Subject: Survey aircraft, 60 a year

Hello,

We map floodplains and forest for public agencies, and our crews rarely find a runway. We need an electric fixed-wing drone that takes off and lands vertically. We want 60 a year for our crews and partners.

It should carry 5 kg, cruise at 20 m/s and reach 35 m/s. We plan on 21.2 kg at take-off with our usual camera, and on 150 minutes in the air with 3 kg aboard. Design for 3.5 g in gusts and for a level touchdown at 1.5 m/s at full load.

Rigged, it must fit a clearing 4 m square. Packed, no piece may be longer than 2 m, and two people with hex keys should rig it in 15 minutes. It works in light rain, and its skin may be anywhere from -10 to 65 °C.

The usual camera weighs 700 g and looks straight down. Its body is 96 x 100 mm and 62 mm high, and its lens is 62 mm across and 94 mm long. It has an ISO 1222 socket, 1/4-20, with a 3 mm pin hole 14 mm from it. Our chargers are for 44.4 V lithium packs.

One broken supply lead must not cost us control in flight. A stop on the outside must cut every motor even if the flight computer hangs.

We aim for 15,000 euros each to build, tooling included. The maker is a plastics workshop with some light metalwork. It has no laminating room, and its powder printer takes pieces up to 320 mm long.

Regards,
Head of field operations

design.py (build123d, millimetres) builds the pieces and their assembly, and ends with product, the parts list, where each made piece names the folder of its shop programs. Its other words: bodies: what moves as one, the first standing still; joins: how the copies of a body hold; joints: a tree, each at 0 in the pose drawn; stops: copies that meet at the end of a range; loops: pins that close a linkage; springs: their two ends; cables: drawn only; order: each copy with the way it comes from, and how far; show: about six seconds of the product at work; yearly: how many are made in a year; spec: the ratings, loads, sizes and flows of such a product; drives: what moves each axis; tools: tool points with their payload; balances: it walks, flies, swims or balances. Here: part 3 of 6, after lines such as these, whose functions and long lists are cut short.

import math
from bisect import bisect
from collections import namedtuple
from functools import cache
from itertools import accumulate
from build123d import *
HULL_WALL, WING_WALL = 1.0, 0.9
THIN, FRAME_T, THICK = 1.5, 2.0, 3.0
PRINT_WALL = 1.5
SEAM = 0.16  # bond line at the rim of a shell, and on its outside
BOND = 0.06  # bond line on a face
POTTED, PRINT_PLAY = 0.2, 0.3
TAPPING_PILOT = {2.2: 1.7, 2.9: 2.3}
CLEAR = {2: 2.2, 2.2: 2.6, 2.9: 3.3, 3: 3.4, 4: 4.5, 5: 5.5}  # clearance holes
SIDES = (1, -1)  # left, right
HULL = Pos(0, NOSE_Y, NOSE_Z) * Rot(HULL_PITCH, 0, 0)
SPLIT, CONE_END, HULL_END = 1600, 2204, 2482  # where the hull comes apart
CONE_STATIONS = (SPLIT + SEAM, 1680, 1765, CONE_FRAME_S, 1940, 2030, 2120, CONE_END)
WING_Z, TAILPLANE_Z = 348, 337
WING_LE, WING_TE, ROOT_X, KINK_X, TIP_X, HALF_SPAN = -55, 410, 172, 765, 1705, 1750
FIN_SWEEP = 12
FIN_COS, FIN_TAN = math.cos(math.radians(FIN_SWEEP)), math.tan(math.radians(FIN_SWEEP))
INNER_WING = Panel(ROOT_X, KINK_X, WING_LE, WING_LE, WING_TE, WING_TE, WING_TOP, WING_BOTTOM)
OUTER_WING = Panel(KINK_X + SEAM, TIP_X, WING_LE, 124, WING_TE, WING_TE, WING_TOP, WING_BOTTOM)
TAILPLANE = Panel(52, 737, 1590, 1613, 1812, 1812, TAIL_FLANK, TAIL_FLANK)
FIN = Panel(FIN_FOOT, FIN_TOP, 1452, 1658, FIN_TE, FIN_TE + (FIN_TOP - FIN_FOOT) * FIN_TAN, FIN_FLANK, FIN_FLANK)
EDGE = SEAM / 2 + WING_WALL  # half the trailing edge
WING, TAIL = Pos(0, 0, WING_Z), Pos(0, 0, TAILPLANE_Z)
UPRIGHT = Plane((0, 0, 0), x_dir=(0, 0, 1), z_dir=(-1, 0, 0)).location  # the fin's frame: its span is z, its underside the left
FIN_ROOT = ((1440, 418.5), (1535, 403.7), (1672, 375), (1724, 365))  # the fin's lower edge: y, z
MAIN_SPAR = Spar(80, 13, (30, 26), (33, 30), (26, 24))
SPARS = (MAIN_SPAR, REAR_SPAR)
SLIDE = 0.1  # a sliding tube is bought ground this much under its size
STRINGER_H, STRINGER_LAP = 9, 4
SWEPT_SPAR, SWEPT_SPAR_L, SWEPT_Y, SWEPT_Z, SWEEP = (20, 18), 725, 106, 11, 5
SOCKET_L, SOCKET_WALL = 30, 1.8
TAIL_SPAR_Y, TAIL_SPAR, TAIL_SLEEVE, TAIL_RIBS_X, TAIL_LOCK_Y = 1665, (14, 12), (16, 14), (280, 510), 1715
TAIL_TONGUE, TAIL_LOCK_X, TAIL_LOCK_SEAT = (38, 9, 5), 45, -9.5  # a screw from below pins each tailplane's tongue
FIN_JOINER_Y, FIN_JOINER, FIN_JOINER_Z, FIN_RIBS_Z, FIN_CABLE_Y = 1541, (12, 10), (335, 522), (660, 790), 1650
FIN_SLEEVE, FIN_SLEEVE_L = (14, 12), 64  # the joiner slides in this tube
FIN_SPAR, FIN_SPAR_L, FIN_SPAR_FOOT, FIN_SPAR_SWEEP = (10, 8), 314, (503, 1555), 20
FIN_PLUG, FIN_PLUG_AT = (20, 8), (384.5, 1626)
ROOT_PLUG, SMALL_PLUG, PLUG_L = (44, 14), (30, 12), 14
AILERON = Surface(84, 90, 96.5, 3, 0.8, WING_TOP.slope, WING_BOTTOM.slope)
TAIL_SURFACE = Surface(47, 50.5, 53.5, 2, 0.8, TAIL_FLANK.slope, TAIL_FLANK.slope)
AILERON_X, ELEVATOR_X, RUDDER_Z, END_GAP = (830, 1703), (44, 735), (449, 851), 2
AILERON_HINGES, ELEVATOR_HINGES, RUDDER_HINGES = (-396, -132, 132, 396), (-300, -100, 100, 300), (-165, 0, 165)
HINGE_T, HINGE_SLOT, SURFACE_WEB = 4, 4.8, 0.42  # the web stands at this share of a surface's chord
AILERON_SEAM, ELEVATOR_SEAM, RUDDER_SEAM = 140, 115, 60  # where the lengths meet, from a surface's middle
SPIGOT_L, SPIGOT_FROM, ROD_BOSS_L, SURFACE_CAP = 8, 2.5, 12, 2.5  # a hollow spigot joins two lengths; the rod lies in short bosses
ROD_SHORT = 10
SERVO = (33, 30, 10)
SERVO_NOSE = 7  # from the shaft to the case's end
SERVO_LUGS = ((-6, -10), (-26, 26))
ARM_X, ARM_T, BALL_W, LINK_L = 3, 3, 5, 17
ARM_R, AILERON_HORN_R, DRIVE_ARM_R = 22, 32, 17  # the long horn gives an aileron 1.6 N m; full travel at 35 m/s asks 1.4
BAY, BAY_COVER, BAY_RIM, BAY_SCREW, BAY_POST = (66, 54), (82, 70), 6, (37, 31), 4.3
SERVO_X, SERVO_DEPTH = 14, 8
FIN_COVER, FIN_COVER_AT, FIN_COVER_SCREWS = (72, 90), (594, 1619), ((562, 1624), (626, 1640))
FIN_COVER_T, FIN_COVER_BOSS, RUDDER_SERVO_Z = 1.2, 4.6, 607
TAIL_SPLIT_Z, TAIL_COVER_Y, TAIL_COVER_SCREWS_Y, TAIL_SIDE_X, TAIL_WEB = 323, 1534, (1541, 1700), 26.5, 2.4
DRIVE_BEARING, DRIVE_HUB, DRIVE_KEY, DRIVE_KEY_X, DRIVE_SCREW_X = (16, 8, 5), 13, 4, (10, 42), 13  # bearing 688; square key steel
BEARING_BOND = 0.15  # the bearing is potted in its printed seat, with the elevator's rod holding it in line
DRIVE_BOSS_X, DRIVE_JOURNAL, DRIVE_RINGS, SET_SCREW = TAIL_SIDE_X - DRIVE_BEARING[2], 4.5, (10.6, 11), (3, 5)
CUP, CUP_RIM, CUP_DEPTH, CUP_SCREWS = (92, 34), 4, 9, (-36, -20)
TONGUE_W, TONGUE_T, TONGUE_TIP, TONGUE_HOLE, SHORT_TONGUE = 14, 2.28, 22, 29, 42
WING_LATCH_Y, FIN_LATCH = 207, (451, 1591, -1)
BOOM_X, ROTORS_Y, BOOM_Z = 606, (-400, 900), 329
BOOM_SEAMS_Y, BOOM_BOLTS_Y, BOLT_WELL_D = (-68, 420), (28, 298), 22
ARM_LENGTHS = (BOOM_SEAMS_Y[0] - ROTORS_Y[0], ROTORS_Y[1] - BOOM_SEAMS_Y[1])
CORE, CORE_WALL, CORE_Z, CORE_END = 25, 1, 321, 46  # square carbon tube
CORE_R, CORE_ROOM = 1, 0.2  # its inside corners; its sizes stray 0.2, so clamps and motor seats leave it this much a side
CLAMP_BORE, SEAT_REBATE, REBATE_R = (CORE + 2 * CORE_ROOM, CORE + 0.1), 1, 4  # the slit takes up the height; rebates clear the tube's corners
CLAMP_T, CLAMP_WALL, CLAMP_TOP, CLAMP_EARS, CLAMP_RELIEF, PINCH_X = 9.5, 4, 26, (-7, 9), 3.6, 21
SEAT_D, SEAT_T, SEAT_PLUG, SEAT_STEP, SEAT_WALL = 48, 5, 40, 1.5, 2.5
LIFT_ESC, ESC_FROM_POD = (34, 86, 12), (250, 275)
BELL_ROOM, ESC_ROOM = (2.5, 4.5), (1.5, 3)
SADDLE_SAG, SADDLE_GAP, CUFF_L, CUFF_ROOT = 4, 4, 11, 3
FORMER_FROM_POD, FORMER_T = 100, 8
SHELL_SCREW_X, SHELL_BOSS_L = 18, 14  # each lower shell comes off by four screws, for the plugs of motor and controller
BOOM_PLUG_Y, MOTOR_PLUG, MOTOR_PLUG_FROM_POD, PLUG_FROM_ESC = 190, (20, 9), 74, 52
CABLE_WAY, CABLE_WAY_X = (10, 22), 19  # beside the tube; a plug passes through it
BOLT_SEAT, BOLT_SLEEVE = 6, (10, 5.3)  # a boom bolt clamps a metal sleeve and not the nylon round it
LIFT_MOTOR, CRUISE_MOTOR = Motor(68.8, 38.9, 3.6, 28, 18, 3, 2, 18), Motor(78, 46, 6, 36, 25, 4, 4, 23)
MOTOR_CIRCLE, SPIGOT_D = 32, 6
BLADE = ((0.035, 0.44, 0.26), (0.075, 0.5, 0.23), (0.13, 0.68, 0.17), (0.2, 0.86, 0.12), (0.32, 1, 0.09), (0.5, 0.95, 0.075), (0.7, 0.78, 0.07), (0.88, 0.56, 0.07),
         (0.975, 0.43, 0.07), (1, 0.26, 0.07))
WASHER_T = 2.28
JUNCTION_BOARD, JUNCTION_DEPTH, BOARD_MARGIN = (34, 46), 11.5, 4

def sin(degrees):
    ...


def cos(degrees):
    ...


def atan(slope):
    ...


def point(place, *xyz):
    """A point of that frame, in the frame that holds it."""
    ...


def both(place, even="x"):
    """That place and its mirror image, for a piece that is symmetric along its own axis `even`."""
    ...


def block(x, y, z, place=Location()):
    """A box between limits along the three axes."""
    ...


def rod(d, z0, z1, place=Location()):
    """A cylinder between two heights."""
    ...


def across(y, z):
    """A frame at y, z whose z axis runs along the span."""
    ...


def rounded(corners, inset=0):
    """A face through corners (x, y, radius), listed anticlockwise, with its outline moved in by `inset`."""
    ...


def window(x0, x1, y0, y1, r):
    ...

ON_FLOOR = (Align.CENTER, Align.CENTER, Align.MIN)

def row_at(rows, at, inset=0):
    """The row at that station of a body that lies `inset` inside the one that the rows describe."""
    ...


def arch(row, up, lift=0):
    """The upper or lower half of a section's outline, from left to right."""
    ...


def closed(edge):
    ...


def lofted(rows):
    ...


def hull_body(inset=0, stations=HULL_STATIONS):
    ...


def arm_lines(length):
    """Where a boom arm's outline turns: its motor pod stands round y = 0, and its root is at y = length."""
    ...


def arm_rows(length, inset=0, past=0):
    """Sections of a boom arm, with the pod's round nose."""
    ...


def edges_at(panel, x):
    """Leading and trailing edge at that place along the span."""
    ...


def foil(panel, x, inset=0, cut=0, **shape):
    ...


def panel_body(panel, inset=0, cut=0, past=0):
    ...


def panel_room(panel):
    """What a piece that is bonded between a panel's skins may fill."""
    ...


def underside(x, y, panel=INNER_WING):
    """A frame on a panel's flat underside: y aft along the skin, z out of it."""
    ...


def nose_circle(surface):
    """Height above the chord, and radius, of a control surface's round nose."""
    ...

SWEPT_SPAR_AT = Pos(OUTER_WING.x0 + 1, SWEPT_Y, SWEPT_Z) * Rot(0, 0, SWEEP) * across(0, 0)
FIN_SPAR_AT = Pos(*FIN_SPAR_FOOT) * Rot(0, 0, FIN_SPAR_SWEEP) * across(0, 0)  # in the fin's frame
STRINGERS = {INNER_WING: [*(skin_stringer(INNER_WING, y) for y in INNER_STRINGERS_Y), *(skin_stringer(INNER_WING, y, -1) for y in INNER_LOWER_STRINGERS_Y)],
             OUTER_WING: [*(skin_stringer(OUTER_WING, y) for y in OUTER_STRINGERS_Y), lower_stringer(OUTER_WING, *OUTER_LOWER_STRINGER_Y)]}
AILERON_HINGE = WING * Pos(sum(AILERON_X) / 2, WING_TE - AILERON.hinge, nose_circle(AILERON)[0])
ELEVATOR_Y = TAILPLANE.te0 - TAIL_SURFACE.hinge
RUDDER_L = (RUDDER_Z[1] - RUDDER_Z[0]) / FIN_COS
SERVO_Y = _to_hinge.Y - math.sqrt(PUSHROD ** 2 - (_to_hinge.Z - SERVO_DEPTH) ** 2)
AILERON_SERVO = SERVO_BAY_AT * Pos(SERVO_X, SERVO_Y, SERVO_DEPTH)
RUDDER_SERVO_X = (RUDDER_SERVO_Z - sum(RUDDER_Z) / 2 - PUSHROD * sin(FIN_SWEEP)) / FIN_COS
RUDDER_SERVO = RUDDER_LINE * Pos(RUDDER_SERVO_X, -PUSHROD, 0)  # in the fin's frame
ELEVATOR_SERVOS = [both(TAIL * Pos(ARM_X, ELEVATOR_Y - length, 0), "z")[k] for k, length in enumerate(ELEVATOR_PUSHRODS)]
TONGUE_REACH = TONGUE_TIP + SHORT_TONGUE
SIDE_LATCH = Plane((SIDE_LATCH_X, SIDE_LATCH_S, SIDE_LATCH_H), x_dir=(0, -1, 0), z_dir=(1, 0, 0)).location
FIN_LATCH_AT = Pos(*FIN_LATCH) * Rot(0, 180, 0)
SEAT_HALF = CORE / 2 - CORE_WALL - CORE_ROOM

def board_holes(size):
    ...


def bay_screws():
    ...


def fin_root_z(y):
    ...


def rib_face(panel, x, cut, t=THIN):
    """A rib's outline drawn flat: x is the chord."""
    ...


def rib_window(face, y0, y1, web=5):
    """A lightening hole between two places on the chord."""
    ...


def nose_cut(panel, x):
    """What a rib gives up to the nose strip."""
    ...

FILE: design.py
def make_spar_socket(side):
    """Bonded to the outer root rib, round the main joiner and the swept spar."""
    x = OUTER_WING.x0 + THICK + BOND
    bores = ((MAIN_SPAR.joiner[0] - SLIDE + 2 * POTTED, across(*MAIN_SPAR[:2]) * Pos(0, 0, x)), (SWEPT_SPAR[0] + 2 * POTTED, SWEPT_SPAR_AT))
    with BuildPart() as socket:
        for d, axis in bores:
            add(rod(d + 2 * SOCKET_WALL, -5, SOCKET_L + 10, axis))
        add(block((x, x + SOCKET_L), (MAIN_SPAR.y, SWEPT_Y), (SWEPT_Z - 7, SWEPT_Z + 8)))
        add(block((x, x + SOCKET_L), (WING_LE, WING_TE), (-50, 50)), mode=Mode.INTERSECT)
        for d, axis in bores:
            add(rod(d, -5, SOCKET_L + 10, axis), mode=Mode.SUBTRACT)
        if side < 0:
            mirror(about=Plane.YZ, mode=Mode.REPLACE)
    return socket.part


BAY_RIB_X = AILERON_X[0] - END_GAP - THIN


def make_aileron_bay_rib():
    with BuildPart() as rib:
        with BuildSketch():
            add(rib_face(OUTER_WING, BAY_RIB_X, 12))
            add(window(WING_TE - AILERON.web - 12, WING_TE, -30, 40, 0), mode=Mode.INTERSECT)
        extrude(amount=THIN / 2, both=True)
    return rib.part


def make_tailplane_rib(x):
    face = rib_face(TAILPLANE, x, TAIL_SURFACE.web + THIN + BOND, FRAME_T)
    with BuildPart() as rib:
        with BuildSketch():
            add(face)
            add(nose_cut(TAILPLANE, x), mode=Mode.SUBTRACT)
            with Locations((TAIL_SPAR_Y, 0)):
                Circle(TAIL_SPAR[0] / 2, mode=Mode.SUBTRACT)
            for gap in ((TAIL_SPAR_Y - 42, TAIL_SPAR_Y - 15), (TAIL_SPAR_Y + 15, TAIL_SPAR_Y + 58)):
                add(rib_window(face, *gap, 3), mode=Mode.SUBTRACT)
        extrude(amount=FRAME_T / 2, both=True)
    return rib.part


FIN_RIB_CUT = (TAIL_SURFACE.web + THIN) / FIN_COS + 0.36


def make_fin_rib(z):
    face, spar = rib_face(FIN, z, FIN_RIB_CUT), point(FIN_SPAR_AT, 0, 0, (z - FIN_SPAR_FOOT[0]) / cos(FIN_SPAR_SWEEP)).Y
    with BuildPart() as rib:
        with BuildSketch():
            add(face)
            add(nose_cut(FIN, z), mode=Mode.SUBTRACT)
            with Locations((spar, 0)):
                SlotOverall(FIN_SPAR[0] + 1.4, FIN_SPAR[0] + 0.1, mode=Mode.SUBTRACT)
            add(rib_window(face, spar + 13, edges_at(FIN, z)[1] - 84, 2.5), mode=Mode.SUBTRACT)
        extrude(amount=THIN / 2, both=True)
    return rib.part


def make_fin_knuckle():
    """The fin's lowest rib, with a block that passes the bending from the swept spar to the joiner."""
    z, y = FIN_SPAR_FOOT
    with BuildPart() as knuckle:
        with BuildSketch():
            Polygon((z - 22, y - 23), (z + 22, y - 23), (z + 52, y + 11), (z + 52, y + 28), (z, y + 9), (z - 22, y - 5), align=None)
            add(window(z, z + FRAME_T, y, edges_at(FIN, z)[1] - FIN_RIB_CUT, 0))
        extrude(amount=20, both=True)
        add(panel_room(FIN), mode=Mode.INTERSECT)
        add(rod(FIN_JOINER[0] - SLIDE + 2 * POTTED, FIN_JOINER_Z[0], FIN_JOINER_Z[1] + BOND, across(FIN_JOINER_Y, 0)), mode=Mode.SUBTRACT)
        add(rod(FIN_SPAR[0] + 2 * POTTED, -BOND, 90, FIN_SPAR_AT), mode=Mode.SUBTRACT)
        with BuildSketch(Plane.YZ.offset(z - 1)), Locations((FIN_CABLE_Y - 12, 0)):
            SlotOverall(40, 6)  # the leads pass here
        extrude(amount=FRAME_T + 2, mode=Mode.SUBTRACT)
    return knuckle.part


def make_hinge_web(surface, length):
    """Closes a panel ahead of its control surface; drawn flat about the hinge line's height."""
    height = nose_circle(surface)[0]
    with BuildPart() as web:
        with BuildSketch():
            add(window(-length / 2, length / 2, BOND - surface.bottom * surface.web - height - SEAM / 2, surface.top * surface.web - height + SEAM / 2 - BOND, 0))
        extrude(amount=THIN / 2, both=True)
    return web.part


def make_hard_point(rear):
    """Bonded round a spar; a boom bolt goes down through its well and a sleeve into a clamp."""
    spar, bolt = SPARS[rear], BOOM_BOLTS_Y[rear]
    clamp_top = CORE_Z + CLAMP_TOP - WING_Z
    with BuildPart() as point_:
        add(block((-2.5, 2.5), (spar.y - 18, bolt + 34) if rear else (bolt - 45, spar.y + 24), (-20, 50)))
        add(rod(spar.tube[0] + 4.4, -20, 20, across(spar.y, spar.z)))
        add(rod(BOLT_WELL_D + 4, -20, 50, Pos(0, bolt)))
        add(block((-22, 22), (bolt - 10, bolt + 10), (-20, clamp_top + 2 if rear else -6)))
        add(Pos(-BOOM_X, 0, 0) * panel_room(INNER_WING), mode=Mode.INTERSECT)
        add(rod(spar.tube[0] - SLIDE + 2 * POTTED, -25, 25, across(spar.y, spar.z)), mode=Mode.SUBTRACT)
        add(rod(BOLT_WELL_D, BOLT_SEAT, 50, Pos(0, bolt)), mode=Mode.SUBTRACT)
        add(rod(BOLT_SLEEVE[0] + 2 * POTTED, -20, 50, Pos(0, bolt)), mode=Mode.SUBTRACT)
        add(rod(3, -20, 50, Pos(9.3, bolt)), mode=Mode.SUBTRACT)  # drains the well
        for place in STRINGERS[INNER_WING]:
            add(block((0, 600), (-STRINGER_H - 0.3, 5), (-THIN / 2 - 0.25, THIN / 2 + 0.25), Pos(-BOOM_X, 0, 0) * place), mode=Mode.SUBTRACT)
        with BuildSketch(Plane.XY.offset(point(underside(BOOM_X, bolt)).Z + 2)), Locations((0, bolt)):
            Rectangle(14.6 if rear else 41, CLAMP_T + 0.4)
        extrude(amount=-2, taper=-35, mode=Mode.SUBTRACT)  # lead-in
        for half, top in ((7.3, clamp_top), (CORE / 2 + CLAMP_WALL + 4, CORE_Z + CORE / 2 + CLAMP_WALL + 3.5 - WING_Z)):  # the clamp's pocket
            add(block((-half, half), (bolt - CLAMP_T / 2 - 0.2, bolt + CLAMP_T / 2 + 0.2), (-20, top)), mode=Mode.SUBTRACT)
    return point_.part


def make_socket_holder():
    """Bonded inside the wing's underside; its funnel leads the boom's plug into the socket."""
    w, length = ROOT_PLUG[::-1]
    with BuildPart() as holder:
        with BuildSketch(Plane.XY.offset(-12)):
            RectangleRounded(w + 14, length + 14, 6)
        extrude(amount=6.5)
        with BuildSketch(Plane.XY.offset(-12)):
            RectangleRounded(w + 4, length + 4, 5)
        extrude(amount=18)
        add(Pos(-BOOM_X, -BOOM_PLUG_Y, 0) * panel_room(INNER_WING), mode=Mode.INTERSECT)
        with BuildSketch():
            RectangleRounded(w + 2 * POTTED, length + 2 * POTTED, 3)
        extrude(amount=12, both=True, mode=Mode.SUBTRACT)
        with BuildSketch(Plane.XY.offset(BOOM_JOINT_Z - WING_Z - 3)):
            RectangleRounded(w + 2 * PRINT_PLAY, length + 2 * PRINT_PLAY, 3)
        extrude(amount=-7, taper=-12, mode=Mode.SUBTRACT)
    return holder.part


BOOM_JOINT_Z = CORE_Z + CORE / 2 + BOND + PLUG_L


def make_tailplane_root():
    """The root rib, with a tongue that stops the tailplane turning on its spar."""
    x, (tip, w, t) = TAILPLANE.x0, TAIL_TONGUE
    with BuildPart() as root:
        add(block((tip + 1, x + 1), (PRINT_PLAY - w / 2, w / 2 - PRINT_PLAY), (0.15 - t / 2, t / 2 - 0.15), Pos(0, TAIL_LOCK_Y)))
        chamfer(edges().group_by(Axis.X)[0], 0.8)  # lead-in
        add(Solid.make_loft([foil(TAILPLANE, x + out, WING_WALL + BOND, TAIL_SURFACE.web + THIN + BOND) for out in (0, 3)], ruled=True))
        add(rod(TAIL_SPAR[0] + 3.4, x + 1, x + 12, across(TAIL_SPAR_Y, 0)))
        add(rod(TAIL_SPAR[0] - SLIDE + 2 * POTTED, x - 1, x + 13, across(TAIL_SPAR_Y, 0)), mode=Mode.SUBTRACT)
        add(rod(CLEAR[3], -t, t, Pos(TAIL_LOCK_X, TAIL_LOCK_Y)), mode=Mode.SUBTRACT)
    return root.part


def fin_plug_block(grow, z0, z1):
    """Round the fin's plug, in the fin's frame; heights are from its mating face."""
    return Solid.extrude(Plane.YZ.offset(FIN_PLUG_AT[0] + z0) * Pos(FIN_PLUG_AT[1], 0) * window(*(
        end * (size / 2 + grow) for size in FIN_PLUG for end in (-1, 1)), 3), (z1 - z0, 0, 0))


def make_fin_root():
    with BuildPart() as root:
        with BuildSketch():
            Polygon(*[(z + 3, y) for y, z in FIN_ROOT], *[(z + 0.5, y) for y, z in FIN_ROOT[::-1]], align=None)
        extrude(amount=20, both=True)
        add(rod(FIN_JOINER[0] + 4, fin_root_z(FIN_JOINER_Y) + 1.8, fin_root_z(FIN_JOINER_Y) + 16, across(FIN_JOINER_Y, 0)))
        add(fin_plug_block(2, 3, 12))
        add(panel_room(FIN), mode=Mode.INTERSECT)
        add(rod(FIN_JOINER[0] - SLIDE + 2 * POTTED, *FIN_JOINER_Z, across(FIN_JOINER_Y, 0)), mode=Mode.SUBTRACT)
        add(fin_plug_block(POTTED, -10, 20), mode=Mode.SUBTRACT)
        add(tongue_slot(FIN_LATCH_AT), mode=Mode.SUBTRACT)
    return root.part


# ================================================================ tail end

@cache
def tail_end_hull(inset, front=CONE_END + SEAM):
    return HULL * hull_body(inset, tuple(front + (HULL_END - inset - front) * k / 7 for k in range(8)))


def tail_stub(inset):
    x, cut = TAILPLANE.x0 - SEAM - 1.5 * inset, TAIL_SURFACE.cove + 2 + inset
    root = TAILPLANE._replace(le1=TAILPLANE.le0)
    flare = ((x, 0), (45, 0.5), (36, 1.6), (20, 2))
    return TAIL * Solid.make_loft([foil(root, side * u, inset - grow, cut) for side, rows in ((1, flare), (-1, flare[::-1])) for u, grow in rows], ruled=True)

def make_tail_end():
    """The end of the hull: it carries tailplanes, fin, elevator servos and drive arms."""
    stub, spar_at, hinge_at = TAILPLANE.x0 - SEAM, across(TAIL_SPAR_Y, TAILPLANE_Z), across(ELEVATOR_Y, TAILPLANE_Z)
    with BuildPart() as fittings:
        with BuildSketch(Plane.XZ.offset(-FIN_JOINER_Y)):  # this bulkhead takes the fin's bending
            add(window(-60, 60, TAIL_SPLIT_Z, 420, 0))
            with Locations((-18, TAILPLANE_Z), (22, TAILPLANE_Z), (-16, TAILPLANE_Z + 20)):
                Circle(7.5, mode=Mode.SUBTRACT)
        extrude(amount=TAIL_WEB / 2, both=True)
        add(rod(FIN_SLEEVE[0] + 3.4, FIN_JOINER_Z[0] - 3, 420, Pos(0, FIN_JOINER_Y)))
        for y in TAIL_COVER_SCREWS_Y:
            add(rod(7, TAIL_SPLIT_Z - 7, 420, Pos(0, y)))
        for servo in ELEVATOR_SERVOS:
            for lug, other in zip(SERVO_LUGS, SERVO_LUGS[::-1]):  # a web braces each post against the pushrod's force
                at = point(servo, *lug, 0)
                add(rod(5.6, at.Z + 1, 420, Pos(at.X, at.Y)))
                add(block((-TAIL_WEB / 2, TAIL_WEB / 2), (0, other[1] - lug[1]), (SERVO[2] / 2 + 0.5, 90), Pos(at)))
        add(block((-5, 8), (FIN_LATCH[1] - 12, FIN_LATCH[1] + 12), (FIN_LATCH[0] - TONGUE_REACH + BOND, 420)))
        add(UPRIGHT * fin_plug_block(2, -10, 20))
        add(tail_end_hull(PRINT_WALL / 2), mode=Mode.INTERSECT)
    with BuildPart() as end:
        add(tail_end_hull(0))
        add(tail_stub(0))
        add(tail_end_hull(PRINT_WALL, CONE_END - 2), mode=Mode.SUBTRACT)
        add(tail_stub(PRINT_WALL), mode=Mode.SUBTRACT)
        add(block((-60, 60), (TAIL_COVER_Y, 1900), (250, TAIL_SPLIT_Z)), mode=Mode.SUBTRACT)
        spigot = hull_body(HULL_WALL + BOND, (CONE_END - 8, CONE_END - 2, CONE_END + 4)) - hull_body(2.6, (CONE_END - 9, CONE_END - 2, CONE_END + 5))
        add(HULL * spigot)
        add(fittings.part)
        add(rod(TAIL_SLEEVE[0] + 3.4, 1 - stub, stub - 1, spar_at))
        add(rod(TAIL_SLEEVE[0] + 2 * POTTED, -60, 60, spar_at), mode=Mode.SUBTRACT)
        for side in SIDES:
            boss = DRIVE_BEARING[0] + 3.5  # its shoulder is open below, where the drive arm comes in
            add(rod(boss, side * DRIVE_BOSS_X, side * TAIL_SIDE_X, hinge_at))
            add(rod(boss, side * (DRIVE_BOSS_X - 1), side * DRIVE_BOSS_X, hinge_at) & block((-boss, boss), (0, boss), (-60, 60), hinge_at))
            add(rod(boss, side * TAIL_SIDE_X, side * (TAIL_SIDE_X + 7), hinge_at) & tail_stub(PRINT_WALL / 2))
            add(block((side * TAIL_TONGUE[0], side * (stub - 1)), (-7, 7), (-6, 6), TAIL * Pos(0, TAIL_LOCK_Y)))
            lock = TAIL * Pos(side * TAIL_LOCK_X, TAIL_LOCK_Y)
            add(rod(8, TAIL_LOCK_SEAT, 0, lock))
            add(rod(4, TAIL_LOCK_SEAT, TAIL_LOCK_SEAT + 5, lock), mode=Mode.SUBTRACT)  # for a heat-set insert M3
            add(rod(CLEAR[3], TAIL_LOCK_SEAT, 4, lock), mode=Mode.SUBTRACT)
            add(rod(DRIVE_BEARING[0] + 2 * BEARING_BOND, side * DRIVE_BOSS_X, side * (TAIL_SIDE_X + 5.5), hinge_at), mode=Mode.SUBTRACT)
            add(rod(5, 10, 40, TAIL * Pos(side * DRIVE_SCREW_X, ELEVATOR_Y) * Rot(-90, 0, 0)), mode=Mode.SUBTRACT)  # for the set screw's key
        add(rod(DRIVE_BEARING[0] - 1.8, -TAIL_SIDE_X, TAIL_SIDE_X, hinge_at), mode=Mode.SUBTRACT)
        add(block((-60, 60), *((-size / 2, size / 2) for size in TAIL_TONGUE[1:]), TAIL * Pos(0, TAIL_LOCK_Y)), mode=Mode.SUBTRACT)
        add(rod(FIN_SLEEVE[0] + 2 * POTTED, FIN_JOINER_Z[0], 420, Pos(0, FIN_JOINER_Y)), mode=Mode.SUBTRACT)
        add(UPRIGHT * fin_plug_block(POTTED, -11, 20), mode=Mode.SUBTRACT)
        add(UPRIGHT * fin_plug_block(2, -PLUG_L - 8, -10), mode=Mode.SUBTRACT)
        add(UPRIGHT * tongue_slot(FIN_LATCH_AT), mode=Mode.SUBTRACT)
        for y in TAIL_COVER_SCREWS_Y:
            add(rod(TAPPING_PILOT[2.9], 300, TAIL_SPLIT_Z + 3, Pos(0, y)), mode=Mode.SUBTRACT)
        for servo in ELEVATOR_SERVOS:
            for lug in SERVO_LUGS:
                at = point(servo, *lug, 0)
                add(rod(TAPPING_PILOT[2.2], at.Z, at.Z + 8, Pos(at.X, at.Y)), mode=Mode.SUBTRACT)
    return end.part


def make_tail_cover():
    """Closes the tail end from below."""
    seat = TAIL_SPLIT_Z - 7
    with BuildPart() as fittings:
        for y in TAIL_COVER_SCREWS_Y:
            add(rod(10, 280, seat, Pos(0, y)))
        add(tail_end_hull(PRINT_WALL / 2), mode=Mode.INTERSECT)
    with BuildPart() as cover:
        add(tail_end_hull(0))
        add(tail_end_hull(PRINT_WALL, CONE_END - 2), mode=Mode.SUBTRACT)
        add(block((-60, 60), (TAIL_COVER_Y + 0.3, 1900), (250, TAIL_SPLIT_Z - 0.2)), mode=Mode.INTERSECT)
        add(fittings.part)
        for y in TAIL_COVER_SCREWS_Y:
            add(rod(6.5, 280, seat - 2, Pos(0, y)), mode=Mode.SUBTRACT)
            add(rod(CLEAR[2.9], 280, seat, Pos(0, y)), mode=Mode.SUBTRACT)
        for y in (1600, 1625, 1650):  # the cooling air leaves here
            add(block((-12, 12), (y - 4, y + 4), (280, 312)), mode=Mode.SUBTRACT)
    return cover.part


# ================================================================ toggle latches

def tongue_slot(latch):
    return block((TONGUE_TIP - 1, TONGUE_REACH + 1), (-TONGUE_W / 2 - 0.2, TONGUE_W / 2 + 0.2), (-0.1, TONGUE_T + 0.3), latch)


def make_latch_tongue(shank):
    """Its head is bonded behind a rib or frame; the latch hooks its hole."""
    root = TONGUE_TIP + shank
    with BuildPart() as tongue:
        with BuildSketch():
            half = [(TONGUE_TIP, TONGUE_W / 2, 4), (root + BOND, TONGUE_W / 2, 0), (root + BOND, 11, 1), (root + 6, 11, 2)]
            add(rounded([(x, -y, r) for x, y, r in half] + half[::-1]))
            with Locations((TONGUE_HOLE, 0)):
                Circle(2.55, mode=Mode.SUBTRACT)
        extrude(amount=TONGUE_T)
    return tongue.part


def make_latch_cup(room=None):
    """Bonded behind a skin's window. room: the inside of a curved skin, in the latch's frame."""
    with BuildPart() as cup:
        with BuildSketch(Plane.XY.offset(-PRINT_WALL)):
            RectangleRounded(CUP[0] + 2 * CUP_RIM, CUP[1] + 2 * CUP_RIM, 6)
        extrude(amount=PRINT_WALL + (30 if room else CUP_DEPTH - WING_WALL - BOND))
        with BuildSketch():
            RectangleRounded(*CUP, 4)
        extrude(amount=31, mode=Mode.SUBTRACT)
        with Locations(*[(x, 0, -8.5) for x in CUP_SCREWS]):
            Cylinder(3.5, 8, align=ON_FLOOR)
            Hole(TAPPING_PILOT[2.9] / 2, 10)
        add(tongue_slot(Pos(0, 0, 0.1)), mode=Mode.SUBTRACT)
        if room:
            add(room, mode=Mode.INTERSECT)
    return cup.part


def make_side_cup(side):
    return make_latch_cup(both(SIDE_LATCH, "y")[side < 0].inverse() * hull_body(HULL_WALL + BOND, CONE_STATIONS))


def make_fin_cup():
    return make_latch_cup(FIN_LATCH_AT.inverse() * panel_room(FIN))


# ================================================================ control surfaces and their drives

def flanks(surface, y, inset=0):
    """Heights of a surface's lower and upper face, from its hinge line, at y behind it."""
    height, run = nose_circle(surface)[0], surface.hinge - y
    return (-EDGE - surface.bottom * run - height + inset, EDGE + surface.top * run - height - inset)


def surface_outline(surface, inset=0, end=0):
    r, a, b = nose_circle(surface)[1] - inset, atan(surface.top), atan(surface.bottom)
    low, high = flanks(surface, surface.hinge - end, inset)
    spots = [(r * sin(b), -r * cos(b)), (surface.hinge - end, low), (surface.hinge - end, high), (r * sin(a), r * cos(a))]
    return Face(Wire([*(Edge.make_line(p, q) for p, q in zip(spots, spots[1:])), Edge.make_three_point_arc(spots[-1], (-r, 0), spots[0])]))


def surface_cells(surface):
    """The two hollows of the section: x aft from the hinge line, y the thickness."""
    with BuildSketch() as cells:
        add(surface_outline(surface, surface.wall, 6))
        with Locations((SURFACE_WEB * surface.hinge, 0)):
            Rectangle(surface.wall, 40, mode=Mode.SUBTRACT)
    return cells.sketch


def spigot_outline(surface, gap):
    """What goes into the front hollow, behind the rod, with that gap all round."""
    front, back = SPIGOT_FROM + gap, SURFACE_WEB * surface.hinge - surface.wall / 2 - gap
    return rounded([(y, flanks(surface, y, surface.wall + gap)[k], 0) for y, k in ((front, 0), (back, 0), (back, 1), (front, 1))])


def hinge_slots(surface, hinges):
    with BuildSketch() as slots:
        for x in hinges:
            add(window(x - HINGE_SLOT / 2, x + HINGE_SLOT / 2, -nose_circle(surface)[1] - 5, surface.rod + 3, 1.7))
    return slots.sketch


def spanned(face, ends, mitres=(0, 0)):
    """A section drawn out between two places on the hinge line."""
    with BuildPart() as bar:
        extrude(Plane.YZ.offset(ends[0] - 20) * face, amount=ends[1] - ends[0] + 40, dir=(1, 0, 0))
        for x, mitre, inward in zip(ends, mitres, (1, -1)):
            split(bisect_by=Plane((x, 0, 0), z_dir=(inward * cos(mitre), -inward * sin(mitre), 0)))
    return bar.part


def make_surface(surface, span, kinds, hinges, horns=(), mitre=0):
    """One length of a control surface. Each end is "shut", or "open", or has a "spigot" for the next length."""
    wall, outline, along = surface.wall, surface_outline(surface), across(0, 0)
    ends = [x + inward * BOND * (kind == "spigot") for x, kind, inward in zip(span, kinds, (1, -1))]
    mitres = [mitre * (kind == "shut") for kind in kinds]
    hinges = [x for x in hinges if span[0] < x < span[1]]
    with BuildPart() as flap:
        add(spanned(outline, ends, mitres))
        add(spanned(surface_cells(surface), [x + inward * (SURFACE_CAP if kind == "shut" else -1) for x, kind, inward in zip(ends, kinds, (1, -1))], mitres), mode=Mode.SUBTRACT)
        inside = spanned(surface_outline(surface, wall / 2, 6), ends)
        for x in (*hinges, *horns):  # a short web carries each boss, and cheeks close each hinge's slot
            add(rod(surface.rod + 3, x - ROD_BOSS_L / 2, x + ROD_BOSS_L / 2, along))
            add(inside & block((x - ROD_BOSS_L / 2, x + ROD_BOSS_L / 2), (-wall, wall), (-20, 20)))
        for x in hinges:
            add(inside & block((x - HINGE_SLOT / 2 - 1, x + HINGE_SLOT / 2 + 1), (-20, surface.rod + 4), (-20, 20)))
        for x, kind, inward in zip(ends, kinds, (1, -1)):
            if kind == "spigot":
                add(spanned(spigot_outline(surface, -wall / 2), sorted((x, x + inward * PRINT_WALL))))
                add(spanned(spigot_outline(surface, POTTED), sorted((x, x - inward * SPIGOT_L))))
                add(spanned(spigot_outline(surface, POTTED + wall), sorted((x + inward * PRINT_WALL, x - inward * SPIGOT_L))), mode=Mode.SUBTRACT)
        add(rod(surface.rod + 2 * POTTED, span[0] - 20, span[1] + 20, along), mode=Mode.SUBTRACT)
        extrude(hinge_slots(surface, hinges), amount=20, both=True, mode=Mode.SUBTRACT)
    return flap.part


AILERON_L, ELEVATOR_L = AILERON_X[1] - AILERON_X[0], ELEVATOR_X[1] - ELEVATOR_X[0]
AILERON_ROD_L, ELEVATOR_ROD_L, RUDDER_ROD_L = (length - 2 * ROD_SHORT for length in (AILERON_L, ELEVATOR_L, RUDDER_L))
HORN_X = ARM_X + ARM_T / 2  # from a servo's face


def make_aileron():
    """The middle length; it has a web for the horn of the left aileron and one for that of the right."""
    horn = point(AILERON_HINGE.inverse() * AILERON_SERVO).X + HORN_X
    return make_surface(AILERON, (-AILERON_SEAM, AILERON_SEAM), ("spigot", "spigot"), AILERON_HINGES, (horn, -horn))


def make_aileron_end(side):
    return make_surface(AILERON, (side * AILERON_SEAM, side * AILERON_L / 2)[::side], ("open", "shut")[::side], AILERON_HINGES)


def make_elevator():
    return make_surface(TAIL_SURFACE, (-ELEVATOR_SEAM, ELEVATOR_SEAM), ("spigot", "spigot"), ELEVATOR_HINGES)


def make_elevator_root():
    return make_surface(TAIL_SURFACE, (-ELEVATOR_L / 2, -ELEVATOR_SEAM), ("open", "open"), ELEVATOR_HINGES)


def make_elevator_tip():
    return make_surface(TAIL_SURFACE, (ELEVATOR_SEAM, ELEVATOR_L / 2), ("open", "shut"), ELEVATOR_HINGES)


def make_rudder():
    return make_surface(TAIL_SURFACE, (-RUDDER_L / 2, RUDDER_SEAM), ("shut", "spigot"), RUDDER_HINGES, (RUDDER_SERVO_X + HORN_X,), FIN_SWEEP)


def make_rudder_top():
    return make_surface(TAIL_SURFACE, (RUDDER_SEAM, RUDDER_L / 2), ("open", "shut"), RUDDER_HINGES, mitre=FIN_SWEEP)


def make_hinge(surface):
    """Its foot is bonded to the hinge web; the rod turns in its eye."""
    foot, high = surface.hinge - surface.web + BOND, 1.5 * nose_circle(surface)[1]
    eye = surface.rod / 2 + 1.5
    with BuildPart() as hinge:
        with BuildSketch(Plane.YZ):
            Circle(eye)
            add(window(foot, 0, -eye, eye, 0))
            Circle(surface.rod / 2 + PRINT_PLAY / 2, mode=Mode.SUBTRACT)
        extrude(amount=HINGE_T / 2, both=True)
        add(block((-12, 12), (foot, foot + PRINT_WALL), (-high / 2, high / 2)))
    return hinge.part


def make_horn(surface):
    """Bonded to a surface's flank from its nose to its web; its hole lies square to the chord from the hinge line."""
    end, reach = SURFACE_WEB * surface.hinge + 3, AILERON_HORN_R if surface is AILERON else ARM_R

    def flank(y, out=0):
        return (y, flanks(surface, y)[0] - BOND - out)

    with BuildPart() as horn:
        with BuildSketch(Plane.YZ):
            Polygon(flank(0.5), flank(0.5, PRINT_WALL), flank(end, PRINT_WALL), flank(end), align=None)
        extrude(amount=8, both=True)
        with BuildSketch(Plane.YZ):
            Polygon(flank(1.5, 1), (-3.2, 2.4 - reach), (2, -3.4 - reach), flank(end - 1, 1), align=None)
            with Locations((0, -reach)):
                Circle(4)
                Circle(CLEAR[2] / 2, mode=Mode.SUBTRACT)
        extrude(amount=ARM_T / 2, both=True)
    return horn.part


DRIVE_ARM_X = 2 * ARM_X


def make_drive_arm():
    """Turns in a ball bearing; a set screw clamps an elevator's key in its square hole, so that there is no play. z runs along the hinge."""
    shoulder = DRIVE_BOSS_X - DRIVE_ARM_X
    with BuildPart() as arm:
        with BuildSketch():
            Circle(DRIVE_HUB / 2)
            add(rounded([(-3.5, 0, 0), (-3.5, -DRIVE_ARM_R - 3.5, 3), (3.5, -DRIVE_ARM_R - 3.5, 3), (3.5, 0, 0)]))
            fillet(vertices().filter_by(lambda v: -DRIVE_HUB / 2 < v.Y < -1), 4.5)
            with Locations((0, -DRIVE_ARM_R)):
                Circle(CLEAR[2] / 2, mode=Mode.SUBTRACT)
        extrude(amount=ARM_T)
        Cylinder(DRIVE_HUB / 2, shoulder - 2, rotation=(0, 0, 90), align=ON_FLOOR)
        add(rod(DRIVE_BEARING[1] + 2, 0, shoulder))
        add(rod(DRIVE_BEARING[1] - 0.04, 0, shoulder + DRIVE_JOURNAL))
        with BuildSketch():
            Rectangle(DRIVE_KEY + 0.1, DRIVE_KEY + 0.1)
        extrude(amount=30, mode=Mode.SUBTRACT)
        add(rod(3, -10, 10, across(0, DRIVE_SCREW_X - DRIVE_ARM_X)), mode=Mode.SUBTRACT)  # M3, from both sides for the left and the right
    return arm.part


def make_drive_key():
    with BuildPart() as key:
        add(block(DRIVE_KEY_X, (-DRIVE_KEY / 2, DRIVE_KEY / 2), (-DRIVE_KEY / 2, DRIVE_KEY / 2)))
        chamfer(edges().group_by(Axis.X)[0] + edges().group_by(Axis.X)[-1], 0.5)  # lead-in
    return key.part


def make_drive_stud():
    """An elevator's inner end: it is bonded into the front hollow, and the key is bonded into it."""
    x = ELEVATOR_X[0] - BOND
    with BuildPart() as stud:
        extrude(Plane.YZ.offset(x) * surface_outline(TAIL_SURFACE), amount=x - TAIL_SIDE_X - 1, dir=(-1, 0, 0))
        extrude(Plane.YZ.offset(x) * spigot_outline(TAIL_SURFACE, POTTED), amount=14, dir=(1, 0, 0))
        with BuildSketch(Plane.YZ.offset(DRIVE_KEY_X[1] + BOND)):
            Rectangle(DRIVE_KEY + 2 * BEARING_BOND, DRIVE_KEY + 2 * BEARING_BOND)
        extrude(amount=-20, mode=Mode.SUBTRACT)
    return stud.part


def make_bay_frame(posts, depth):
    """Bonded inside the wing's underside round a window; the cover lies on its ledge, and its bridge carries a servo, a board or the airspeed sensor."""
    w, length = BAY
    floor, skin = depth + BAY_POST, WING_WALL + BOND
    with BuildPart() as frame:
        with BuildSketch(Plane.XY.offset(skin)):
            RectangleRounded(BAY_COVER[0] + 2 * BAY_RIM, BAY_COVER[1] + 2 * BAY_RIM, 10)
        extrude(amount=PRINT_WALL)
        add(block((-w / 2 - PRINT_WALL, w / 2 + PRINT_WALL), (3 - length / 2, length / 2 - 2), (skin + 1, floor + PRINT_WALL)))
        with BuildSketch():
            Rectangle(w, length)
        extrude(amount=floor, mode=Mode.SUBTRACT)
        add(block((-w, w), (-12, 12), (skin + PRINT_WALL, floor)), mode=Mode.SUBTRACT)  # cable ways
        with Locations(*[(x, y, skin) for x, y in bay_screws()]):
            Cylinder(2.8, 5, align=ON_FLOOR)
            Hole(TAPPING_PILOT[2.2] / 2, 6)
        with Locations(*[(x, y, depth) for x, y in posts]):
            Cylinder(2.6, floor + 1 - depth, align=ON_FLOOR)
            Hole(TAPPING_PILOT[2.2] / 2, 14)
    return frame.part


def make_servo_frame():
    return make_bay_frame([(side * (SERVO_X + x), SERVO_Y + y) for side in SIDES for x, y in SERVO_LUGS], SERVO_DEPTH + 1)


def make_junction_frame():
    return make_bay_frame(board_holes(JUNCTION_BOARD), JUNCTION_DEPTH)


def make_bay_cover(slot):
    with BuildPart() as cover:
        with BuildSketch():
            RectangleRounded(*BAY_COVER, 6)
            with Locations(*bay_screws()):
                Circle(CLEAR[2.2] / 2, mode=Mode.SUBTRACT)
            if slot:
                with Locations((SERVO_X + ARM_X + ARM_T / 2, SERVO_Y)):
                    SlotOverall(34, 5, rotation=90, mode=Mode.SUBTRACT)
        extrude(amount=THIN / 2, both=True)
    return cover.part


def make_rudder_servo_frame():
    """Bonded to the fin's right skin; it carries the servo and the cover's screws."""
    with BuildPart() as frame:
        add(block((-36, 1), (-14, 30), (SERVO[2] / 2 + 0.3, 20), RUDDER_SERVO))
        for lug in SERVO_LUGS:
            add(rod(5.6, 1, 20, RUDDER_SERVO * Pos(*lug)))
        for z, y in FIN_COVER_SCREWS:
            add(rod(6, -20, 20, Pos(z, y)))
        add(block((FIN_COVER_SCREWS[0][0] - 3, FIN_COVER_SCREWS[1][0] + 3), (1632, 1643), (SERVO[2] / 2 + 0.3, 20)))
        add(block((FIN_COVER_SCREWS[0][0] - 3, FIN_COVER_SCREWS[0][0] + 12), (1619, 1643), (SERVO[2] / 2 + 0.3, 20)))
        add(panel_room(FIN), mode=Mode.INTERSECT)
        for lug in SERVO_LUGS:
            add(rod(TAPPING_PILOT[2.2], 0, 6.5, RUDDER_SERVO * Pos(*lug)), mode=Mode.SUBTRACT)
        for screw in FIN_COVER_SCREWS:
            add(rod(TAPPING_PILOT[2.2], -7, 1, underside(*screw, FIN)), mode=Mode.SUBTRACT)
    return frame.part


def make_rudder_servo_cover():
    with BuildPart() as cover:
        with BuildSketch(), Locations(FIN_COVER_AT):
            RectangleRounded(*FIN_COVER, 7)
        extrude(amount=-20)
        add(panel_body(FIN, -SEAM - FIN_COVER_T), mode=Mode.INTERSECT)
        add(panel_body(FIN, -SEAM), mode=Mode.SUBTRACT)
        for screw in FIN_COVER_SCREWS:  # it bears on the frame's posts
            add(rod(FIN_COVER_BOSS, -WING_WALL - BOND + 0.01, 1, underside(*screw, FIN)))
            add(rod(CLEAR[2.2], -2, 3, underside(*screw, FIN)), mode=Mode.SUBTRACT)
    return cover.part


# ================================================================ booms

def arm_openings(rear, up):
    with BuildSketch() as openings:
        if up > 0:
            SlotOverall(LIFT_MOTOR.d + 2 * BELL_ROOM[1], LIFT_MOTOR.d + 2 * BELL_ROOM[0], rotation=90)
        else:
            with PolarLocations(MOTOR_CIRCLE / 2, 4, 45):
                Circle(4.75)  # for the motor's screws and its cooling air
            with Locations((0, ESC_FROM_POD[rear])):
                RectangleRounded(LIFT_ESC[0] + 2 * ESC_ROOM[0], LIFT_ESC[1] + 2 * ESC_ROOM[1], 4)
    return openings.sketch


@cache
def shell_screws(rear):
    """Frames on the outside of an arm's lower shell, z out of it: two at the former, then two at the saddle."""
    places = []
    for y in (FORMER_FROM_POD + FORMER_T / 2, ARM_LENGTHS[rear] - SHELL_BOSS_L / 2):
        skin = arch(row_at(arm_lines(ARM_LENGTHS[rear]), y), -1, SEAM / 2)
        t = bisect(range(500), -SHELL_SCREW_X, key=lambda k: -(skin @ (k / 1000)).X) / 1000
        places += both(Plane(skin @ t, x_dir=skin % t, z_dir=Vector(0, -1, 0).cross(skin % t)).location)
    return places


def make_arm_shell(rear, up):
    length = ARM_LENGTHS[rear] - SEAM
    with BuildPart() as shell:
        add(Solid.make_loft([closed(arch(row, up, SEAM / 2)) for row in arm_rows(length)]))
        add(Solid.make_loft([closed(arch(row, up, -0.2)) for row in arm_rows(length, HULL_WALL, 1)]), mode=Mode.SUBTRACT)
        extrude(arm_openings(rear, up), amount=40, both=True, mode=Mode.SUBTRACT)
        for screw in shell_screws(rear) if up < 0 else ():
            add(rod(CLEAR[2.9], -3, 3, screw), mode=Mode.SUBTRACT)
    return shell.part


CORE_H = CORE_Z - BOOM_Z  # the tube's middle, in an arm's frame


def make_arm_former():
    """Bonded to the upper shell, with which it slides on the tube in the heat; the motor's leads lie in a notch, and the lower shell is screwed to its feet."""
    row, half = row_at(arm_lines(ARM_LENGTHS[0]), FORMER_FROM_POD, HULL_WALL + 2 * BOND), CORE / 2 + PRINT_PLAY
    with BuildPart() as former:
        with BuildSketch(Plane.XZ.offset(-FORMER_FROM_POD)):
            add(Plane.XZ.offset(-FORMER_FROM_POD).to_local_coords(Face(Wire([arch(row, 1), arch(row, -1)]))))
            add(window(-half, half, CORE_H - half, CORE_H + half, CORE_R), mode=Mode.SUBTRACT)
            add(window(-half, half, CORE_H + half + 2, 20.5, 3), mode=Mode.SUBTRACT)
            for side in SIDES:
                add(window(side * (half + 2), side * 40, -CABLE_WAY[1] / 2, CABLE_WAY[1] / 2 + 2, 3), mode=Mode.SUBTRACT)
        extrude(amount=-FORMER_T)
        for screw in shell_screws(0)[:2]:
            add(rod(TAPPING_PILOT[2.9], -10, 0, screw), mode=Mode.SUBTRACT)
    return former.part


def make_boom_saddle(rear):
    """Half of the boom's middle length, fitted to the wing's underside; its spigot takes an arm's upper shell, and two bosses the lower."""
    seam, middle, into, wall = BOOM_SEAMS_Y[rear], sum(BOOM_SEAMS_Y) / 2, 1 - 2 * rear, 1.2
    _, half, bottom, top, *full = arm_rows(ARM_LENGTHS[rear])[-1]

    def length(inset, rows):
        return lofted([(seam + into * run, half - inset, bottom - sag + inset, top - inset, *full) for run, sag in rows])

    reach = abs(middle - seam) - SADDLE_GAP / 2
    belly = [(reach * k / 6, min(2.5 * k, SADDLE_SAG)) for k in range(7)]
    with BuildPart() as saddle:
        add(length(0, belly))
        if not rear:  # the cuff
            add(length(-PRINT_PLAY - wall, ((reach - CUFF_ROOT, SADDLE_SAG), (reach + CUFF_L, SADDLE_SAG))))
            add(length(-PRINT_PLAY, ((reach, SADDLE_SAG), (reach + CUFF_L + 1, SADDLE_SAG))), mode=Mode.SUBTRACT)
        add(length(wall, [(2, 0), *belly[1:-1], (reach + 1, SADDLE_SAG)]), mode=Mode.SUBTRACT)
        add(length(HULL_WALL + 2 * BOND, ((-8, 0), (1, 0))))
        add(length(HULL_WALL + PRINT_WALL, ((-9, 0), (0, 0))), mode=Mode.SUBTRACT)
        for side in SIDES:
            add(length(HULL_WALL + 2 * BOND + 0.02, ((-SHELL_BOSS_L, 0), (0.5, 0))) & block((side * (CORE / 2 + POTTED), side * 40), (seam - 20, seam + 20), (-40, -CABLE_WAY[1] / 2)))
        for screw in shell_screws(rear)[2:]:
            add(rod(TAPPING_PILOT[2.9], -14, 0, Pos(0, ROTORS_Y[rear]) * Rot(0, 0, 180 * rear) * screw), mode=Mode.SUBTRACT)
        with BuildSketch(Plane.XZ.offset(-seam)):
            with Locations((0, CORE_H)):
                Rectangle(CORE + 2 * POTTED, CORE + 2 * POTTED)
            with GridLocations(2 * CABLE_WAY_X, 0, 2, 1):
                RectangleRounded(*CABLE_WAY, 3)
        extrude(amount=10, both=True, mode=Mode.SUBTRACT)
        for side in SIDES:  # for the pinch screw's key, and to drain
            add(rod(6, -40, -15, Pos(side * PINCH_X, BOOM_BOLTS_Y[rear])), mode=Mode.SUBTRACT)
        add(block((-40, 40), (WING_LE - 0.4, WING_TE + 0.4), (WING_Z - BOOM_Z - 1.5, 40)), mode=Mode.SUBTRACT)
        add(Pos(-BOOM_X, 0, WING_Z - BOOM_Z) * panel_body(INNER_WING, -0.2), mode=Mode.SUBTRACT)
    return saddle.part


def make_boom_clamp():
    """A slit collar round the boom tube; a boom bolt enters its boss. Drawn flat."""
    half, slit, (low, high) = CORE / 2 + CLAMP_WALL, 3.6, CLAMP_EARS
    with BuildPart() as clamp:
        with BuildSketch():
            add(rounded([(-half, -half, 4), (half, -half, 4), (half, low, 1.7), (PINCH_X + 3.5, low, 0.5), (PINCH_X + 3.5, high, 1), (half, high, 2), (half, half, 4),
                         (7, half, 2), (7, CLAMP_TOP, 1), (-7, CLAMP_TOP, 1), (-7, half, 2), (-half, half, 4)]))
            Rectangle(*CLAMP_BORE, mode=Mode.SUBTRACT)
            with GridLocations(CORE - 2, CORE - 2, 2, 2):
                Circle(CLAMP_RELIEF / 2, mode=Mode.SUBTRACT)  # corner reliefs
            add(window(0, 30, -slit / 2, slit / 2, 0), mode=Mode.SUBTRACT)
        extrude(amount=CLAMP_T / 2, both=True)
        up = Rot(-90, 0, 0)
        add(rod(5, 0, CLAMP_TOP, up), mode=Mode.SUBTRACT)  # M5
        add(rod(3, 0, high, Pos(PINCH_X, 0) * up), mode=Mode.SUBTRACT)  # M3
        add(rod(CLEAR[3], low, 0, Pos(PINCH_X, 0) * up), mode=Mode.SUBTRACT)
    return clamp.part


def make_motor_seat():
    """Plugs into the boom tube as far as its step."""
    half, plug = SEAT_HALF, 2 * SEAT_HALF
    with BuildPart() as seat:
        with BuildSketch():
            Circle(SEAT_D / 2)
            add(window(-half, half, 0, CORE_END + SEAT_PLUG, 2))
            fillet(vertices().filter_by(lambda v: 0 < v.Y < SEAT_D / 2), 6)
        extrude(amount=-SEAT_T)
        with BuildSketch():
            add(window(-half, half, SEAT_D / 2 + 4, CORE_END + SEAT_PLUG, 2))
        extrude(amount=-plug - SEAT_STEP)
        add(block((-20, 20), (CORE_END, 100), (-40, -plug)), mode=Mode.SUBTRACT)
        with BuildSketch(Plane.XY.offset(-SEAT_WALL)):
            add(window(SEAT_WALL - half, half - SEAT_WALL, SEAT_D / 2 + 7, CORE_END + SEAT_PLUG - SEAT_WALL, 4.5))
        extrude(amount=-30, mode=Mode.SUBTRACT)
        for z, depth in ((-SEAT_REBATE, SEAT_REBATE), (SEAT_REBATE - plug, -SEAT_REBATE - SEAT_STEP)):
            with BuildSketch(Plane.XY.offset(z)):
                with GridLocations(2 * (half - SEAT_REBATE + REBATE_R), 0, 2, 1), Locations((0, CORE_END + SEAT_PLUG)):
                    SlotCenterToCenter(2 * SEAT_PLUG, 2 * REBATE_R, rotation=90)
            extrude(amount=depth, mode=Mode.SUBTRACT)
        Hole(6)
        with PolarLocations(MOTOR_CIRCLE / 2, 4, 45):
            Hole(CLEAR[4] / 2)
        with PolarLocations(17, 2):
            Hole(4)  # cooling air
    return seat.part


def make_propeller_washer(motor):
    with BuildPart() as washer:
        with BuildSketch():
            Circle(motor.hub_d / 2)
            Circle(SPIGOT_D / 2 + 0.15, mode=Mode.SUBTRACT)
            with PolarLocations(motor.circle / 2, motor.screws, 90):
                Circle(CLEAR[motor.screw] / 2, mode=Mode.SUBTRACT)
        extrude(amount=WASHER_T)
    return washer.part


# ================================================================ bought units

def make_tube(size, length, under=0):
    with BuildPart() as tube:
        with BuildSketch():
            Circle((size[0] - under) / 2)
            if size[1]:
                Circle(size[1] / 2, mode=Mode.SUBTRACT)
        extrude(amount=length)
        if length > 50:  # lead-in
            chamfer(edges().filter_by(GeomType.CIRCLE).group_by(SortBy.RADIUS)[-1], 0.5 if size[0] > 5 else 0.3)
    return tube.part


BOOM_TUBE_L = ROTORS_Y[1] - ROTORS_Y[0] - 2 * CORE_END


def make_boom_tube():
    with BuildPart() as tube:
        with BuildSketch():
            RectangleRounded(CORE, CORE, CORE_R + CORE_WALL)
            RectangleRounded(CORE - 2 * CORE_WALL, CORE - 2 * CORE_WALL, CORE_R, mode=Mode.SUBTRACT)
        extrude(amount=BOOM_TUBE_L)
        chamfer([edge for face in faces().filter_by(Plane.XY) for edge in face.edges()], 0.3)  # lead-in for clamps and motor seats
    return tube.part


MOTOR_SHAFT, SHAFT_END, MOTOR_BEARING, BELL_WALL, MAGNET_T, STACK_Z = 8, 0.8, (16, 5), 1.2, 2, 11


def bearing_heights(motor):
    return (2, motor.h - 14)


def make_stator(motor):
    """Base, bearing tube and 24 wound teeth."""
    r = motor.d / 2 - BELL_WALL - MAGNET_T - 0.4
    with BuildPart() as stator:
        Cylinder(22, 7, align=ON_FLOOR)
        Cylinder(11, motor.h - 9, align=ON_FLOOR)
        with BuildSketch(Plane.XY.offset(STACK_Z)):
            Circle(r - 11)
            with PolarLocations(r - 6, 24):
                Rectangle(12, 4.2)
            Circle(r, mode=Mode.INTERSECT)
        extrude(amount=motor.stack)
        Hole(MOTOR_BEARING[0] / 2)
        with PolarLocations(MOTOR_CIRCLE / 2, 4, 45):
            Cylinder(2, 7, align=ON_FLOOR, mode=Mode.SUBTRACT)  # M4
    return stator.part


def make_motor_bearing():
    return make_tube((MOTOR_BEARING[0], MOTOR_SHAFT), MOTOR_BEARING[1])


def make_rotor(motor):
    """Bell with 28 magnets and cooling vents, shaft and propeller seat."""
    r, h, top, shaft = motor.d / 2, motor.h, motor.h + motor.hub, MOTOR_SHAFT / 2 - 0.02
    low, high = bearing_heights(motor)
    with BuildPart() as rotor:
        with BuildSketch(Plane.XZ):
            Polygon((0, SHAFT_END), (5.2, SHAFT_END), (5.2, low - 0.05), (shaft, low - 0.05), (shaft, high + 5.05), (5.2, high + 5.05), (5.2, h - 7),
                    (motor.hub_d / 2, h - 7), (motor.hub_d / 2, h - 2), (r - 7, h - 2), (r - BELL_WALL, h - 7), (r - BELL_WALL, 8), (r, 8),
                    (r, h - 6), (r - 6, h), (motor.hub_d / 2, h), (motor.hub_d / 2, top), (SPIGOT_D / 2, top), (SPIGOT_D / 2, top + 7), (0, top + 7), align=None)
        revolve(axis=Axis.Z)
        with BuildSketch(Plane.XY.offset(STACK_Z)):
            with PolarLocations(r - BELL_WALL - MAGNET_T / 2 + 0.2, 28):
                Rectangle(MAGNET_T + 0.4, 5)
        extrude(amount=motor.stack)
        with BuildSketch(Plane.XY.offset(h - 2.5)):
            with PolarLocations((r - 7 + motor.hub_d / 2) / 2 + 0.3, 6):
                SlotOverall(15, 8, rotation=90)
        extrude(amount=3, mode=Mode.SUBTRACT)
        with Locations((0, 0, top)), PolarLocations(motor.circle / 2, motor.screws, 90):
            Hole(motor.screw / 2, motor.hub + 6)
    return rotor.part

def make_propeller(prop, motor, hand):
    """Two twisted blades on a flat hub. hand 1 turns anticlockwise seen from its front."""
    sections = []
    for share, width, thickness in BLADE:
        r, c = share * prop.d / 2, width * prop.chord
        twist = min(atan(prop.pitch / (2 * math.pi * r)), 160 * share, prop.twist)
        at = Pos(r, 0, prop.hub_h / 2) * Rot(hand * twist, 0, 0)
        nose, tail, t = (0, hand * 0.45 * c, 0), (0, -hand * 0.55 * c, 0), thickness * c
        sides = [(nose, (0, nose[1], 0.9 * t), (0, 0, 1.1 * t), tail), (tail, (0, 0, -0.1 * t), (0, nose[1], -0.6 * t), nose)]
        sections.append(Wire([Edge.make_bezier(*(point(at, *p) for p in side)) for side in sides]))
    with BuildPart() as propeller:
        Cylinder(prop.hub_d / 2, prop.hub_h, align=ON_FLOOR)
        with PolarLocations(0, 2):
            add(Solid.make_loft(sections))
        add(rod(prop.hub_d - 2, prop.hub_h, prop.hub_h + 5), mode=Mode.SUBTRACT)
        Hole(SPIGOT_D / 2 + 0.03)
        with PolarLocations(motor.circle / 2, motor.screws, 90):
            Hole(motor.screw / 2 + 0.1)
    return propeller.part


def make_case(size, r=3, fins=0):
    """A box with round corners; `fins` grooves in its top make a heat sink."""
    w, length, high = size
    with BuildPart() as case:
        with BuildSketch():
            RectangleRounded(w, length, r)
        extrude(amount=high)
        if fins:
            with BuildSketch(Plane.XY.offset(high)), GridLocations(w / (fins + 1), 0, fins, 1):
                Rectangle(0.45 * w / (fins + 1), length)
            extrude(amount=-3.5, mode=Mode.SUBTRACT)
        else:
            chamfer(edges().group_by(Axis.Z)[-1], 1)
    return case.part


def make_servo_case():
    length, w, t = SERVO
    with BuildPart() as case:
        add(block((-length, 0), (-SERVO_NOSE, w - SERVO_NOSE), (-t / 2, t / 2)))
        fillet(edges().filter_by(Axis.X), 1.5)
        with BuildSketch():
            for x, y in SERVO_LUGS:
                with Locations((x, y - math.copysign(2, y))):
                    SlotOverall(10, 6, rotation=90)
        extrude(amount=1, both=True)
        with Locations(*SERVO_LUGS):
            Hole(1.2)
        add(rod(5.1, -4, 0, across(0, 0)), mode=Mode.SUBTRACT)
    return case.part


def make_servo_output():
    """The splined shaft with its aluminium arm, which has two M2 holes."""
    with BuildPart() as output:
        with BuildSketch(Plane.YZ.offset(ARM_X)):
            Circle(4.2)
            Polygon((-4.1, -0.5), (-2.8, -ARM_R), (2.8, -ARM_R), (4.1, -0.5), align=None)
            with Locations((0, -ARM_R)):
                Circle(2.8)
            with Locations((0, -ARM_R), (0, -DRIVE_ARM_R)):
                Circle(1, mode=Mode.SUBTRACT)
        extrude(amount=ARM_T)
        add(rod(5, -3.9, ARM_X + 1, across(0, 0)))
    return output.part


def make_link_ball():
    with BuildPart() as ball:
        Sphere(2.4)
        add(rod(3.4, -BALL_W / 2, BALL_W / 2, across(0, 0)))
        add(rod(2.1, -BALL_W, BALL_W, across(0, 0)), mode=Mode.SUBTRACT)
    return ball.part


def make_link_socket():
    shank = Rot(-90, 0, 0)
    with BuildPart() as socket:
        add(rod(7.6, -1.5, 1.5, across(0, 0)))
        add(rod(2.8, 2, 7, shank))
        add(rod(4.2, 6, LINK_L, shank))
        Sphere(2.44, mode=Mode.SUBTRACT)
        add(rod(2, 8, LINK_L, shank), mode=Mode.SUBTRACT)  # M2
    return socket.part


def make_toggle_latch():
    # Base, lever and the hook that draws the tongue in are drawn shut, as one piece
    over = TONGUE_T + 2 * BOND
    with BuildPart() as latch:
        with BuildSketch(Plane.XZ):
            Polygon((-42, 0), (14, 0), (14, 5), (10, 7.5), (-30, 7.5), (-42, 5), align=None)
        extrude(amount=9, both=True)
        with BuildSketch(Plane.XY.offset(over)):
            with Locations((14, 0)):
                RectangleRounded(42, 25, 4)
                RectangleRounded(24, 18.5, 1.5, mode=Mode.SUBTRACT)
        extrude(amount=2.5)
        add(rod(3, -11, 11, Pos(-1, 0, over + 1.5) * Rot(90, 0, 0)))
        add(rod(5, 0.3, over + 1, Pos(TONGUE_HOLE + 0.03, 0)))
        with Locations(*[(x, 0, 7.5) for x in CUP_SCREWS]):
            CounterBoreHole(CLEAR[2.9] / 2, 3.4, 6)
    return latch.part
